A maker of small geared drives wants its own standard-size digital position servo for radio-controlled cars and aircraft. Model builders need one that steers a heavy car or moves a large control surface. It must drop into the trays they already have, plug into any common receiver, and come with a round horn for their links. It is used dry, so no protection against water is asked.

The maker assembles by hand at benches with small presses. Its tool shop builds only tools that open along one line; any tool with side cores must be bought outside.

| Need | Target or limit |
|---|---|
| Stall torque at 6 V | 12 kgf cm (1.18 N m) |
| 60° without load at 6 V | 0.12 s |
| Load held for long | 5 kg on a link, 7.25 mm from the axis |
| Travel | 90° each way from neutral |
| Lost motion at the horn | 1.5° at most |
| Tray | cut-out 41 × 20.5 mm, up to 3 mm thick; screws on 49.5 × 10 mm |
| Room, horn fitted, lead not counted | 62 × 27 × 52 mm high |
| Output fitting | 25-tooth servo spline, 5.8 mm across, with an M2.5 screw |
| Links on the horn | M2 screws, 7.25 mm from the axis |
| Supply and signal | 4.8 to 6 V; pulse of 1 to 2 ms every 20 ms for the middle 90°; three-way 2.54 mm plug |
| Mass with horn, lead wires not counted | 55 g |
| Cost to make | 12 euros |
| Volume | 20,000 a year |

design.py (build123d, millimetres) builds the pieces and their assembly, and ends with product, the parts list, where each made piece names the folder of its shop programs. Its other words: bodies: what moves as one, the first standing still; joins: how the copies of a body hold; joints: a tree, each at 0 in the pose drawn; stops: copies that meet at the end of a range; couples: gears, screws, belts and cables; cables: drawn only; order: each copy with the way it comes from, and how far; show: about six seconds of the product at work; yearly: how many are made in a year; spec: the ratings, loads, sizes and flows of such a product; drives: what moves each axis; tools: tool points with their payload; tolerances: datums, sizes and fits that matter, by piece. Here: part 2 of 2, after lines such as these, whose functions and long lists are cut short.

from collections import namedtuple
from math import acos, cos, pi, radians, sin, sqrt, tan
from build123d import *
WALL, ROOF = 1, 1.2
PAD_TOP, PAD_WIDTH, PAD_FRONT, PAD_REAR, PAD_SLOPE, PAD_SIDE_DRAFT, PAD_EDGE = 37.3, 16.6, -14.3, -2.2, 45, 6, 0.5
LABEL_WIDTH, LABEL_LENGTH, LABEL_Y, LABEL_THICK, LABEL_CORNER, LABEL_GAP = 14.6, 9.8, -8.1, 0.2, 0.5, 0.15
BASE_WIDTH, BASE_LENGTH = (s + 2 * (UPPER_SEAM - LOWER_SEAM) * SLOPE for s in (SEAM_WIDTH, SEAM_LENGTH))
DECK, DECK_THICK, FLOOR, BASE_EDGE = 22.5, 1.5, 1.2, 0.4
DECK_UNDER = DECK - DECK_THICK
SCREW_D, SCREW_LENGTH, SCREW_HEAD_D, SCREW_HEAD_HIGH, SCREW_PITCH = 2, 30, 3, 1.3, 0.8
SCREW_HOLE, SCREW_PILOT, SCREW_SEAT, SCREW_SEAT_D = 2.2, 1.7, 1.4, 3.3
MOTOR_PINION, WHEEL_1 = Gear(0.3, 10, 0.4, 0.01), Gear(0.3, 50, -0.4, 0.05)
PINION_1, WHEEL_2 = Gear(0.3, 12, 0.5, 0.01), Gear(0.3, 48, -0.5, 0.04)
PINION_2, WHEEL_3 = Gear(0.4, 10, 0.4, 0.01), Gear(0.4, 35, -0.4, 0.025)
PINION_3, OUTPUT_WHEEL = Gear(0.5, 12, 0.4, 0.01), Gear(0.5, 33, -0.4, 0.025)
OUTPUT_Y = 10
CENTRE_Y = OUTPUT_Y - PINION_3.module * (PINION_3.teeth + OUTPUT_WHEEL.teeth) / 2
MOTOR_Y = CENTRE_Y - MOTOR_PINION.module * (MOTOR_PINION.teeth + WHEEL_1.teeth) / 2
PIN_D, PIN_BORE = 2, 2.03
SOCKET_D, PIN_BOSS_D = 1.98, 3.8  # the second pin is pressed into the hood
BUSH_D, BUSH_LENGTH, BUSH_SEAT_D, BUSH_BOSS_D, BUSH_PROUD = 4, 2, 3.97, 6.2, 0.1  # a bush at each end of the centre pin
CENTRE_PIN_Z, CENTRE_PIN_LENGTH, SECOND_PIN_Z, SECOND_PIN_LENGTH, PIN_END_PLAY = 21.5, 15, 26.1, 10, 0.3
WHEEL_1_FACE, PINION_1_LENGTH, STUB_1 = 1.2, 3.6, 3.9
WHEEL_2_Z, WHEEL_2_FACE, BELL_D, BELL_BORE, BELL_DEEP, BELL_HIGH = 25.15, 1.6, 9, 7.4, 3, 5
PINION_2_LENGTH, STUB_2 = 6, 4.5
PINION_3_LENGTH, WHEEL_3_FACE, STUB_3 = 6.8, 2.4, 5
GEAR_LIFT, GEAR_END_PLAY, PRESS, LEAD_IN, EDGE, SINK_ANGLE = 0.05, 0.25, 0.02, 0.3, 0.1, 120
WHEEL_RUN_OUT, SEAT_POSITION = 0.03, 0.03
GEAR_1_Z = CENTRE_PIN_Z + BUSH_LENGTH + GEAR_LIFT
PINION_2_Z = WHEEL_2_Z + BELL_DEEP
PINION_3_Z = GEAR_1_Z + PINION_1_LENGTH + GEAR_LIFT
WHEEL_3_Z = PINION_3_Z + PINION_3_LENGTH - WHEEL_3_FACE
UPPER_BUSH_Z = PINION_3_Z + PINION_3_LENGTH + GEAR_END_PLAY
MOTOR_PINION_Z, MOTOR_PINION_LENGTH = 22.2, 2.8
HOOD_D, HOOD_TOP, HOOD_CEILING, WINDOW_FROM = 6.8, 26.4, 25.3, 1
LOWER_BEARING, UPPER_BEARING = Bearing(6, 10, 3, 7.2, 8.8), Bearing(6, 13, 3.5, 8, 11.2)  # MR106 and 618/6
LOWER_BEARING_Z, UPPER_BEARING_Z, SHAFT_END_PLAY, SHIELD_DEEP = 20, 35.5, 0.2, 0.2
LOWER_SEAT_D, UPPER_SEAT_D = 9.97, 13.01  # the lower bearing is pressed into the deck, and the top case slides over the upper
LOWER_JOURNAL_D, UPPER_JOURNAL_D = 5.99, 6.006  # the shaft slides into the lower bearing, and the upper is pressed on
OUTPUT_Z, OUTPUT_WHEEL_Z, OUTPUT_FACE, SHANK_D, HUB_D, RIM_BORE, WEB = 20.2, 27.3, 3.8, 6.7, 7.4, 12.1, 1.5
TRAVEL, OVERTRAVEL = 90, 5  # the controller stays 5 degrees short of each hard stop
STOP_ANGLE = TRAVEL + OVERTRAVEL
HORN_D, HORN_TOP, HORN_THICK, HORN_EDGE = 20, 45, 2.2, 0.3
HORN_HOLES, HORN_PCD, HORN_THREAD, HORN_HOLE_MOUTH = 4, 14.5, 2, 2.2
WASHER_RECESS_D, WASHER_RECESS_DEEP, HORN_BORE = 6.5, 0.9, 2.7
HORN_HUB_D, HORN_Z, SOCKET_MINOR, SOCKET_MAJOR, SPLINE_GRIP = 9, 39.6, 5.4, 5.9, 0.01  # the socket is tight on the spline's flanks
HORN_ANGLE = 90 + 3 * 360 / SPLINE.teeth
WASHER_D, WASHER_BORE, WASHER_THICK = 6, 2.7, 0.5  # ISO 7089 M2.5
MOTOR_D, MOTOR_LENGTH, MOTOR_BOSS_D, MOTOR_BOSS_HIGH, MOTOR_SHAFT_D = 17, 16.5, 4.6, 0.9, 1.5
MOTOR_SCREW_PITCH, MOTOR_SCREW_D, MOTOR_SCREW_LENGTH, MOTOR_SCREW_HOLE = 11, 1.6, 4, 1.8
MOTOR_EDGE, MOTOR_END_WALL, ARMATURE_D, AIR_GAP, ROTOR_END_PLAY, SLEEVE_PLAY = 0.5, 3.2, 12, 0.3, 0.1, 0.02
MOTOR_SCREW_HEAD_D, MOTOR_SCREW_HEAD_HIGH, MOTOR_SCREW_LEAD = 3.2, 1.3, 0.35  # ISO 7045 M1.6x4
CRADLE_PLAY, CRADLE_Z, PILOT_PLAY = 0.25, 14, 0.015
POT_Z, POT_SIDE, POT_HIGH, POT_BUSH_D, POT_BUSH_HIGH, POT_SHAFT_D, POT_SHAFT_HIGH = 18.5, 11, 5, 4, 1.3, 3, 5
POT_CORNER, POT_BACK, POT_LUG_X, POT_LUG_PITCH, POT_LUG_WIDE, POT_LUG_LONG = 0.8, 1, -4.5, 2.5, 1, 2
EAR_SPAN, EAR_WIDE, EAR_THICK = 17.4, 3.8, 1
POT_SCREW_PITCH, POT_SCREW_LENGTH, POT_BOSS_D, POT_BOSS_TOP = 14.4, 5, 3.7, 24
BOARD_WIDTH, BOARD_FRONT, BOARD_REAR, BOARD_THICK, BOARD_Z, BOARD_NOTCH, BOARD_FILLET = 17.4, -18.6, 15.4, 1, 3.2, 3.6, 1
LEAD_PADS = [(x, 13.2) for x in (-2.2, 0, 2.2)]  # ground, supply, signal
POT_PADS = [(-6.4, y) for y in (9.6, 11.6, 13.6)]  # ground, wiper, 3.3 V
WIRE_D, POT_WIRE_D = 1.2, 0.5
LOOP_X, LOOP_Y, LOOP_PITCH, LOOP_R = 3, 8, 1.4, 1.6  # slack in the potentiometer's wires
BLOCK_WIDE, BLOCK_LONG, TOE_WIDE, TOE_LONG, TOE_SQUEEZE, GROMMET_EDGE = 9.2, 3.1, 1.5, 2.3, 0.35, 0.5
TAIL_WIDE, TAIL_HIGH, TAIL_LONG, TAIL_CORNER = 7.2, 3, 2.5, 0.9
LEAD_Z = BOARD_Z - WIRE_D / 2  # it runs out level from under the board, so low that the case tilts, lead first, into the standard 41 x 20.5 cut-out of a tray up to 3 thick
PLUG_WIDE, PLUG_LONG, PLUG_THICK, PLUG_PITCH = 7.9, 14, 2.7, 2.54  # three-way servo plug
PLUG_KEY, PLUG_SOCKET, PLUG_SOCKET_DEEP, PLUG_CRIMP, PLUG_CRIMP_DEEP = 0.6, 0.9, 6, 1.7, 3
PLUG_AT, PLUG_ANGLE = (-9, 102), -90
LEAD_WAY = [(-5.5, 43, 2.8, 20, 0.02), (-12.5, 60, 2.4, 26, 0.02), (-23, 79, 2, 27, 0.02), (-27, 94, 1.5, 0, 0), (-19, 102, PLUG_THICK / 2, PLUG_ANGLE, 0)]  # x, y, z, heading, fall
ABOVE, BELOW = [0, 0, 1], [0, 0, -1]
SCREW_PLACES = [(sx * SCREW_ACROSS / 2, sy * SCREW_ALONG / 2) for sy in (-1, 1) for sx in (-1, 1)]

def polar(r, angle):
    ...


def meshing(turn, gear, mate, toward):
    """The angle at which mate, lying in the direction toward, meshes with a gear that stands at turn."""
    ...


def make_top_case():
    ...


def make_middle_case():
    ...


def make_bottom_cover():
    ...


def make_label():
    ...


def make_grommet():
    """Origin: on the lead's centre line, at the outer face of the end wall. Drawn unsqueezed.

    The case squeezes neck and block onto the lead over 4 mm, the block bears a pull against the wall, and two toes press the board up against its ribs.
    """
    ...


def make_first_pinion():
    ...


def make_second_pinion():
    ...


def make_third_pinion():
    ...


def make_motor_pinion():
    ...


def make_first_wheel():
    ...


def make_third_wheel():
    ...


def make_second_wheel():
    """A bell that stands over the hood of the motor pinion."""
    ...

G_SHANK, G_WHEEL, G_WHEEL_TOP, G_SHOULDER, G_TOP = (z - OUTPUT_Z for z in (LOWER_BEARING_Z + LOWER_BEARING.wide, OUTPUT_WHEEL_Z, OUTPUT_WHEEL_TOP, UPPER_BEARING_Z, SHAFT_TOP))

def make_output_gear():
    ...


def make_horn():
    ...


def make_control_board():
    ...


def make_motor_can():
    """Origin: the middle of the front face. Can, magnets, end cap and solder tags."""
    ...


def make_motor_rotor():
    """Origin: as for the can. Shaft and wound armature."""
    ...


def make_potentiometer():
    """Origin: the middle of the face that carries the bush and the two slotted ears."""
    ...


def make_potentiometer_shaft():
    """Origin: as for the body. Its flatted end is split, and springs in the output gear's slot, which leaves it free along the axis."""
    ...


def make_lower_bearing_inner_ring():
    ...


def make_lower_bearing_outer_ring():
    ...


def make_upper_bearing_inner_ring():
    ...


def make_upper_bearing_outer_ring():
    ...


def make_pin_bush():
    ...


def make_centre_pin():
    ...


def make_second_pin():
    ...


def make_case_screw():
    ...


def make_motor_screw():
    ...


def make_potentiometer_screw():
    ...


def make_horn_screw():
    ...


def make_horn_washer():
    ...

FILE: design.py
def make_plug():
    """Origin: the middle of the end that the wires enter; the sockets open toward +y."""
    with BuildPart() as plug:
        Box(PLUG_WIDE, PLUG_LONG, PLUG_THICK, align=(Align.CENTER, Align.MIN, Align.CENTER))
        chamfer(plug.edges().filter_by(Axis.Y).group_by(Axis.Z)[-1], PLUG_KEY)
        with Locations((0, PLUG_LONG)):
            with GridLocations(PLUG_PITCH, 0, 3, 1):
                Box(PLUG_SOCKET, 2 * PLUG_SOCKET_DEEP, PLUG_SOCKET, mode=Mode.SUBTRACT)
        with GridLocations(PLUG_PITCH, 0, 3, 1):
            Box(PLUG_CRIMP, 2 * PLUG_CRIMP_DEEP, PLUG_CRIMP, mode=Mode.SUBTRACT)
    return plug.part


# At neutral the stop lug points away from the gears.
OUTPUT_TURN = 90
GEAR_3_TURN = meshing(OUTPUT_TURN, OUTPUT_WHEEL, PINION_3, -90)
GEAR_2_TURN = meshing(GEAR_3_TURN, WHEEL_3, PINION_2, -90)
GEAR_1_TURN = meshing(GEAR_2_TURN, WHEEL_2, PINION_1, 90)
MOTOR_TURN = meshing(GEAR_1_TURN, WHEEL_1, MOTOR_PINION, -90)
WASHER_Z = HORN_TOP - WASHER_RECESS_DEEP
WALL_AT_LEAD = BASE_LENGTH / 2


def at(y, z, turn=0):
    """A place in the long centre plane."""
    return Location((0, y, z), (0, 0, turn))


OVER = Location((0, 0, 0), (180, 0, 0))


def lead_wire(k):
    """Wire k of the flat lead (-1, 0 or 1), from its pad through the grommet and along the floor to the plug."""
    pad_x, pad_y = LEAD_PADS[k + 1]
    points = [["case", [pad_x, pad_y, LEAD_Z], [-k, 1, 0]],  # it lies along the board's underside, with its bared end through the pad
              ["case", [k * WIRE_D, WALL_AT_LEAD - WALL - BLOCK_LONG, LEAD_Z], [0, 1, 0]],
              ["case", [k * WIRE_D, WALL_AT_LEAD + TAIL_LONG, LEAD_Z], [0, 1, 0]]]
    for x, y, z, heading, fall in LEAD_WAY:
        a = radians(heading)
        points.append(["case", [x + k * WIRE_D * cos(a), y + k * WIRE_D * sin(a), z], [-sin(a), cos(a), -fall]])
    a = radians(PLUG_ANGLE)
    points.append(["case", [PLUG_AT[0] + k * PLUG_PITCH * cos(a), PLUG_AT[1] + k * PLUG_PITCH * sin(a), PLUG_THICK / 2], [-sin(a), cos(a), 0]])
    return points


def potentiometer_wire(k):
    """From lug k to its pad in a loop, so that the board can be soldered outside the case and lifted out again."""
    (pad_x, pad_y), lug_y, loop_y = POT_PADS[k + 1], OUTPUT_Y + k * POT_LUG_PITCH, LOOP_Y + k * LOOP_PITCH
    top, foot = POT_Z - POT_HIGH - POT_LUG_LONG, BOARD_Z + BOARD_THICK
    return [["case", place, way] for place, way in (
        ([POT_LUG_X, lug_y, top], BELOW), ([POT_LUG_X + LOOP_R, lug_y, top - LOOP_R], [1, 0, 0]), ([LOOP_X, loop_y, top - LOOP_R], [1, 0, 0]),
        ([LOOP_X + LOOP_R, loop_y, top - 2 * LOOP_R], BELOW), ([LOOP_X, loop_y, top - 3 * LOOP_R], [-1, 0, 0]),
        ([pad_x + LOOP_R, pad_y - LOOP_R, top - 3 * LOOP_R], [-1, 1, 0]), ([pad_x, pad_y, foot], BELOW))]


if __name__ == "__main__":
    bush, case_screw, motor_screw, potentiometer_screw = make_pin_bush(), make_case_screw(), make_motor_screw(), make_potentiometer_screw()
    assembly = Compound(children=[
        Location() * make_middle_case(),  # Middle case-1
        Location() * make_top_case(),  # Top case-1
        Location() * make_bottom_cover(),  # Bottom cover-1
        at(LABEL_Y, PAD_TOP - LABEL_THICK) * make_label(),  # Label-1
        at(MOTOR_Y, DECK_UNDER) * make_motor_can(),  # Motor can-1
        at(MOTOR_Y, DECK_UNDER) * make_motor_rotor(),  # Motor rotor-1
        at(MOTOR_Y, MOTOR_PINION_Z, MOTOR_TURN) * make_motor_pinion(),  # Motor pinion-1
        *[Location((side * MOTOR_SCREW_PITCH / 2, MOTOR_Y, DECK)) * motor_screw for side in (-1, 1)],  # Motor screw, thread lock
        *[at(CENTRE_Y, z) * bush for z in (CENTRE_PIN_Z, UPPER_BUSH_Z)],  # Pin bush
        at(CENTRE_Y, CENTRE_PIN_Z) * make_centre_pin(),  # Centre pin-1
        at(MOTOR_Y, SECOND_PIN_Z) * make_second_pin(),  # Second pin-1
        at(CENTRE_Y, GEAR_1_Z, GEAR_1_TURN) * make_first_wheel(),  # First wheel-1
        at(CENTRE_Y, GEAR_1_Z + PINION_1_LENGTH, GEAR_1_TURN) * OVER * make_first_pinion(),  # First pinion-1
        at(MOTOR_Y, WHEEL_2_Z, GEAR_2_TURN) * make_second_wheel(),  # Second wheel-1
        at(MOTOR_Y, PINION_2_Z + PINION_2_LENGTH, GEAR_2_TURN) * OVER * make_second_pinion(),  # Second pinion-1
        at(CENTRE_Y, WHEEL_3_Z, GEAR_3_TURN) * make_third_wheel(),  # Third wheel-1
        at(CENTRE_Y, PINION_3_Z, GEAR_3_TURN) * make_third_pinion(),  # Third pinion-1
        at(OUTPUT_Y, OUTPUT_Z, OUTPUT_TURN) * make_output_gear(),  # Output gear-1
        at(OUTPUT_Y, LOWER_BEARING_Z) * make_lower_bearing_inner_ring(),  # Lower bearing inner ring-1
        at(OUTPUT_Y, LOWER_BEARING_Z) * make_lower_bearing_outer_ring(),  # Lower bearing outer ring-1
        at(OUTPUT_Y, UPPER_BEARING_Z) * make_upper_bearing_inner_ring(),  # Upper bearing inner ring-1
        at(OUTPUT_Y, UPPER_BEARING_Z) * make_upper_bearing_outer_ring(),  # Upper bearing outer ring-1
        at(OUTPUT_Y, POT_Z) * make_potentiometer(),  # Potentiometer-1
        at(OUTPUT_Y, POT_Z, OUTPUT_TURN) * make_potentiometer_shaft(),  # Potentiometer shaft-1
        *[Location((side * POT_SCREW_PITCH / 2, OUTPUT_Y, POT_Z - EAR_THICK), (180, 0, 0)) * potentiometer_screw for side in (-1, 1)],  # Potentiometer screw
        at(0, BOARD_Z) * make_control_board(),  # Control board-1
        at(WALL_AT_LEAD, LEAD_Z) * make_grommet(),  # Grommet-1
        *[Location((x, y, SCREW_SEAT), (180, 0, 0)) * case_screw for x, y in SCREW_PLACES],  # Case screw
        at(OUTPUT_Y, HORN_Z, HORN_ANGLE) * make_horn(),  # Horn-1
        at(OUTPUT_Y, WASHER_Z) * make_horn_washer(),  # Horn washer-1
        at(OUTPUT_Y, WASHER_Z + WASHER_THICK) * make_horn_screw(),  # Horn screw, thread lock-1
        Location((*PLUG_AT, PLUG_THICK / 2), (0, 0, PLUG_ANGLE)) * make_plug(),  # Plug-1
    ])

CASE_PLASTIC = {"material": "PBT-GF30", "finish": "#2c2a2a plastic"}
GEAR_STEEL = {"material": "alloy steel 42CrMo4", "finish": "steel"}
GEAR_BRASS = {"material": "brass C360", "finish": "brass"}
GEAR_BRONZE = {"material": "phosphor bronze", "finish": "bronze"}
BEARING_STEEL = {"material": "bearing steel 100Cr6", "finish": "steel"}
MOTOR = "brushed DC motor 17 mm, 6 V, 17500 rpm, stall 9.3 mN m at 2.85 A, 1.5 mm knurled shaft"
POTENTIOMETER = "servo potentiometer 5 kOhm, 11 mm square with ears, 220 degrees, split shaft"
MR106, OPEN_686 = "ball bearing MR106ZZ 6x10x3", "ball bearing 618/6 6x13x3.5"
STALL_TORQUE = 1.18  # N m
ROD_HOLE = [HORN_PCD / 2 * cos(radians(HORN_ANGLE)), OUTPUT_Y + HORN_PCD / 2 * sin(radians(HORN_ANGLE)), HORN_TOP]


def hinge(name, y, z, **more):
    return {"name": name, "type": "hinge", "on": "case", "moves": name, "at": [0, y, z], "axis": [0, 0, 1], **more}


def put(*copies, way=ABOVE, travel=25):
    return {"put": list(copies), "from": way, "travel": travel}


def true_running(d, z, **size):
    return {"general": "ISO 2768-fH", "features": [{"at": [0, 0, z], "d": d, "position": WHEEL_RUN_OUT, **size}]}


def seats(*places):
    return {"features": [{"at": [0, y, z], "d": d, "size": "JS11", "position": SEAT_POSITION} for y, z, d in places]}


def tapping(length):
    return [{"male": True, "d": SCREW_D, "pitch": -SCREW_PITCH, "from": [0, 0, 0], "to": [0, 0, -length]}]


product = {
    "name": "Digital RC servo, standard size, with disc horn",
    "yearly": 20000,
    "pieces": {
        "Top case": {"folder": "top_case", **CASE_PLASTIC},
        "Middle case": {"folder": "middle_case", **CASE_PLASTIC},
        "Bottom cover": {"folder": "bottom_cover", **CASE_PLASTIC},
        "Label": {"folder": "label", "material": "PET", "finish": "#16141c plastic"},
        "Grommet": {"folder": "grommet", "material": "rubber NBR", "finish": "black rubber"},
        "Motor pinion": {"folder": "motor_pinion", **GEAR_BRASS},
        "First wheel": {"folder": "first_wheel", **GEAR_BRASS},
        "First pinion": {"folder": "first_pinion", **GEAR_BRONZE},
        "Second wheel": {"folder": "second_wheel", **GEAR_STEEL},
        "Second pinion": {"folder": "second_pinion", **GEAR_STEEL},
        "Third wheel": {"folder": "third_wheel", **GEAR_STEEL},
        "Third pinion": {"folder": "third_pinion", **GEAR_STEEL},
        "Output gear": {"folder": "output_gear", **GEAR_STEEL},
        "Horn": {"folder": "horn", "material": "aluminium 6061-T6", "finish": "#00b4f0 anodised aluminium"},
        "Control board": {"folder": "control_board", "material": "FR4", "finish": "green plastic"},
        "Motor can": {"bought": MOTOR, "material": "steel", "finish": "zinc steel", "grams": 11,
                      "threads": [{"male": False, "d": MOTOR_SCREW_D, "pitch": MOTOR_SCREW_LEAD, "from": [s * MOTOR_SCREW_PITCH / 2, 0, 0], "to": [s * MOTOR_SCREW_PITCH / 2, 0, -MOTOR_END_WALL]} for s in (-1, 1)]},
        "Motor rotor": {"bought": MOTOR, "material": "steel", "finish": "copper", "grams": 5},
        "Potentiometer": {"bought": POTENTIOMETER, "material": "PBT-GF30", "finish": "black plastic", "grams": 1},
        "Potentiometer shaft": {"bought": POTENTIOMETER, "material": "acetal (POM)", "finish": "black plastic", "grams": 0.15},
        # Balls, cage and shields are drawn as one with each outer ring
        "Lower bearing inner ring": {"bought": MR106, **BEARING_STEEL, "grams": 0.25},
        "Lower bearing outer ring": {"bought": MR106, **BEARING_STEEL, "grams": 0.5},
        "Upper bearing inner ring": {"bought": OPEN_686, **BEARING_STEEL, "grams": 0.55},
        "Upper bearing outer ring": {"bought": OPEN_686, **BEARING_STEEL, "grams": 1.35},
        "Centre pin": {"bought": "hardened and ground dowel pin 2 h6 x 15", **BEARING_STEEL, "grams": 0.37},
        "Second pin": {"bought": "hardened and ground dowel pin 2 h6 x 10", **BEARING_STEEL, "grams": 0.25},
        "Pin bush": {"bought": "sintered bronze bush 2x4x2", "material": "sintered bronze", "finish": "bronze", "grams": 0.13},
        "Case screw": {"bought": "thread-forming screw for plastics 2x30, small pan head", "material": "steel", "finish": "zinc steel", "grams": 0.6, "threads": tapping(SCREW_LENGTH)},
        "Potentiometer screw": {"bought": "thread-forming screw for plastics 2x5, small pan head", "material": "steel", "finish": "zinc steel", "grams": 0.14, "threads": tapping(POT_SCREW_LENGTH)},
        "Motor screw, thread lock": {"bought": "ISO7045 M1.6x4"},
        "Horn screw, thread lock": {"bought": "ISO4762 M2.5x6", "finish": "blackened steel"},
        "Horn washer": {"bought": "ISO7089 M2.5", "finish": "chrome"},
        "Plug": {"bought": "servo plug, 3-way 2.54 mm, 3 A, with crimped sockets", "material": "PA6", "finish": "black plastic", "grams": 0.5},
    },
    "bodies": {
        "case": ["Middle case-1"],
        "output": ["Output gear-1", "Lower bearing inner ring-1", "Upper bearing inner ring-1", "Potentiometer shaft-1", "Horn-1", "Horn washer-1", "Horn screw, thread lock-1"],
        "gear 3": ["Third pinion-1", "Third wheel-1"],
        "gear 2": ["Second pinion-1", "Second wheel-1"],
        "gear 1": ["First pinion-1", "First wheel-1"],
        "rotor": ["Motor rotor-1", "Motor pinion-1"],
    },
    "joins": [
        ["Motor pinion-1", "Motor rotor-1", "press"],
        ["First wheel-1", "First pinion-1", "press"],
        ["Second wheel-1", "Second pinion-1", "press"],
        ["Third wheel-1", "Third pinion-1", "press"],
        ["Lower bearing outer ring-1", "Middle case-1", "press"],
        ["Upper bearing inner ring-1", "Output gear-1", "press"],
        ["Pin bush-1", "Middle case-1", "press"],
        ["Pin bush-2", "Top case-1", "press"],
        ["Second pin-1", "Middle case-1", "press"],
        ["Control board-1", "Motor can-1", "solder"],  # at the two tags, which are insulated from the can but drawn as part of it
        ["Label-1", "Top case-1", "glue"],
    ],
    "joints": [
        hinge("output", OUTPUT_Y, UPPER_BEARING_Z, range=[-TRAVEL, TRAVEL]),
        hinge("gear 3", CENTRE_Y, WHEEL_3_Z),
        hinge("gear 2", MOTOR_Y, PINION_2_Z),
        hinge("gear 1", CENTRE_Y, GEAR_1_Z),
        hinge("rotor", MOTOR_Y, DECK_UNDER),
    ],
    "stops": [{"joint": "output", "at": end, "between": ["Output gear-1", "Top case-1"]} for end in (-STOP_ANGLE, STOP_ANGLE)],
    "couples": [
        {"follows": "gear 3", "drive": "output", "ratio": -OUTPUT_WHEEL.teeth / PINION_3.teeth, "between": ["Third pinion-1", "Output gear-1"]},
        {"follows": "gear 2", "drive": "gear 3", "ratio": -WHEEL_3.teeth / PINION_2.teeth, "between": ["Second pinion-1", "Third wheel-1"]},
        {"follows": "gear 1", "drive": "gear 2", "ratio": -WHEEL_2.teeth / PINION_1.teeth, "between": ["First pinion-1", "Second wheel-1"]},
        {"follows": "rotor", "drive": "gear 1", "ratio": -WHEEL_1.teeth / MOTOR_PINION.teeth, "between": ["Motor pinion-1", "First wheel-1"]},
    ],
    # 12 kgf cm at stall and 0.12 s for 60 degrees; a third of the stall torque can be held for long.
    "drives": [{"joint": "output", "by": ["Motor can-1", "Motor rotor-1"], "rated": 0.39, "peak": STALL_TORQUE, "speed": 500, "brake": False}],
    "tools": [{"on": "Horn-1", "at": ROD_HOLE, "payload_kg": 5}],
    # Rails: 4.8 to 6 V, 2.7 A at stall, from the receiver through the plug (red and brown, 22 AWG) to J1;
    #   3.3 V, 10 mA, from regulator U2 to controller U1 and the potentiometer.
    # Motor: H-bridge Q1 to Q4, laid out for 2.9 A; its two tags are soldered into the board at M1.
    #   The bridge returns through shunt R12. The controller allows the stall current for 2 s, then holds the motor to 0.87 A.
    # Potentiometer: three wires to RV1, wiper to the controller's converter.
    # Command: orange wire to J1, through R5 to the controller. There is no brake, fan or stop button: the plug cuts the drive.
    "cables": [
        *[{"d": WIRE_D, "finish": colour, "through": lead_wire(k)} for k, colour in ((-1, "#7a5238 plastic"), (0, "#f01810 plastic"), (1, "#ff8c28 plastic"))],
        *[{"d": POT_WIRE_D, "finish": colour, "through": potentiometer_wire(k)} for k, colour in ((-1, "black plastic"), (0, "white plastic"), (1, "red plastic"))],
    ],
    "order": [
        # Gear 1's reamer is run through it once more when its wheel is on.
        {"group": "gear 1", "steps": [{"put": ["First pinion-1"]}, put("First wheel-1", way=BELOW, travel=5)]},
        {"group": "gear 2", "steps": [{"put": ["Second pinion-1"]}, put("Second wheel-1", way=BELOW, travel=8)]},
        {"group": "gear 3", "steps": [{"put": ["Third pinion-1"]}, put("Third wheel-1", travel=5)]},
        {"group": "motor", "steps": [{"put": ["Motor can-1", "Motor rotor-1"]}, put("Motor pinion-1", travel=6)]},
        # The upper bearing is pressed on at the bench, by its inner ring. Gear 3 is then meshed in under it, and both are lowered as one.
        {"group": "output", "steps": [{"put": ["Output gear-1"]}, put("Upper bearing inner ring-1", "Upper bearing outer ring-1", travel=10), put("@gear 3", way=[0, -1, 0], travel=12)]},
        {"group": "top", "steps": [{"put": ["Top case-1"]}, put("Pin bush-2", way=BELOW, travel=12)]},
        {"put": ["Middle case-1"]},
        put("Lower bearing outer ring-1", "Lower bearing inner ring-1", travel=10),  # pressed by its outer ring
        put("Pin bush-1", travel=10),
        put("Second pin-1"),
        {"put": ["@gear 1"], "path": [[0, 2.5, 0], [0, 0, 15]]},
        put("Centre pin-1"),
        put("@motor", way=BELOW),
        put("Motor screw, thread lock-1", "Motor screw, thread lock-2"),
        put("Potentiometer-1", "Potentiometer shaft-1", way=BELOW, travel=30),
        put("Potentiometer screw-1", "Potentiometer screw-2", way=BELOW),
        put("@gear 2"),
        put("@output"),
        put("@top"),  # teeth and pins are greased first; the grease is no piece
        put("Control board-1", way=BELOW, travel=12),
        put("Grommet-1", way=BELOW, travel=12),  # it comes threaded and glued on the lead, which is already soldered to the board
        put("Bottom cover-1", way=BELOW, travel=12),
        put("Case screw-1", "Case screw-2", "Case screw-3", "Case screw-4", way=BELOW, travel=32),
        put("Label-1", travel=12),
        put("Horn-1", travel=12),  # with neutral and both ends of travel stored in the controller, and neutral commanded
        put("Horn washer-1", travel=8),
        put("Horn screw, thread lock-1", travel=12),
        put("Plug-1", travel=10),  # its housing is pushed over the crimped sockets, which are drawn as bare holes
    ],
    # Each wheel is hobbed on an arbor through its hole, and the third is chucked on its teeth for grinding.
    # The seats that set the centre distances are formed by ground core pins, which are shifted after the first shots until the mouldings gauge true.
    "tolerances": {
        "Motor pinion": {"features": [{"at": [0, 0, MOTOR_PINION_LENGTH / 2], "d": MOTOR_SHAFT_D, "size": "H9"}]},
        "First wheel": true_running(STUB_1, WHEEL_1_FACE / 2),
        "Second wheel": true_running(STUB_2, (BELL_DEEP + BELL_HIGH) / 2),
        "Third wheel": true_running(STUB_3, WHEEL_3_FACE / 2, size="JS6"),
        "Third pinion": {"features": [{"at": [0, 0, PINION_3_LENGTH - WHEEL_3_FACE / 2], "d": STUB_3 + PRESS, "size": "js5"}]},
        "Output gear": {"features": [{"at": [0, 0, z], "d": d, "size": "js5", "position": WHEEL_RUN_OUT}
                                     for z, d in ((G_SHANK / 2, LOWER_JOURNAL_D), (G_SHOULDER + 1, UPPER_JOURNAL_D))]},
        "Middle case": seats((OUTPUT_Y, LOWER_BEARING_Z + 1, LOWER_SEAT_D), (CENTRE_Y, DECK, BUSH_SEAT_D), (MOTOR_Y, HOOD_TOP + 1, SOCKET_D),
                             (MOTOR_Y, DECK_UNDER + MOTOR_BOSS_HIGH / 2, MOTOR_BOSS_D + 2 * PILOT_PLAY)),
        "Top case": seats((OUTPUT_Y, UPPER_BEARING_Z + UPPER_BEARING.wide / 2, UPPER_SEAT_D), (CENTRE_Y, UPPER_BUSH_Z + 1, BUSH_SEAT_D), (MOTOR_Y, UPPER_BUSH_Z + 1, PIN_D)),
    },
    "show": [
        {"move": {"output": 60}, "seconds": 1},
        {"move": {"output": -60}, "seconds": 1.5},
        {"move": {"output": 85}, "seconds": 1.2},
        {"move": {"output": -85}, "seconds": 1.3},
        {"move": {"output": 0}, "seconds": 1},
    ],
    "spec": {
        "grams": 55,
        "volts": 6,
        "loads": [{"joint": "output", "newton_metres": STALL_TORQUE},
                  {"on": "Horn-1", "newtons": round(1000 * STALL_TORQUE / (HORN_PCD / 2)), "at": ROD_HOLE, "way": [*polar(1, radians(HORN_ANGLE + 90)), 0]}],
    },
}
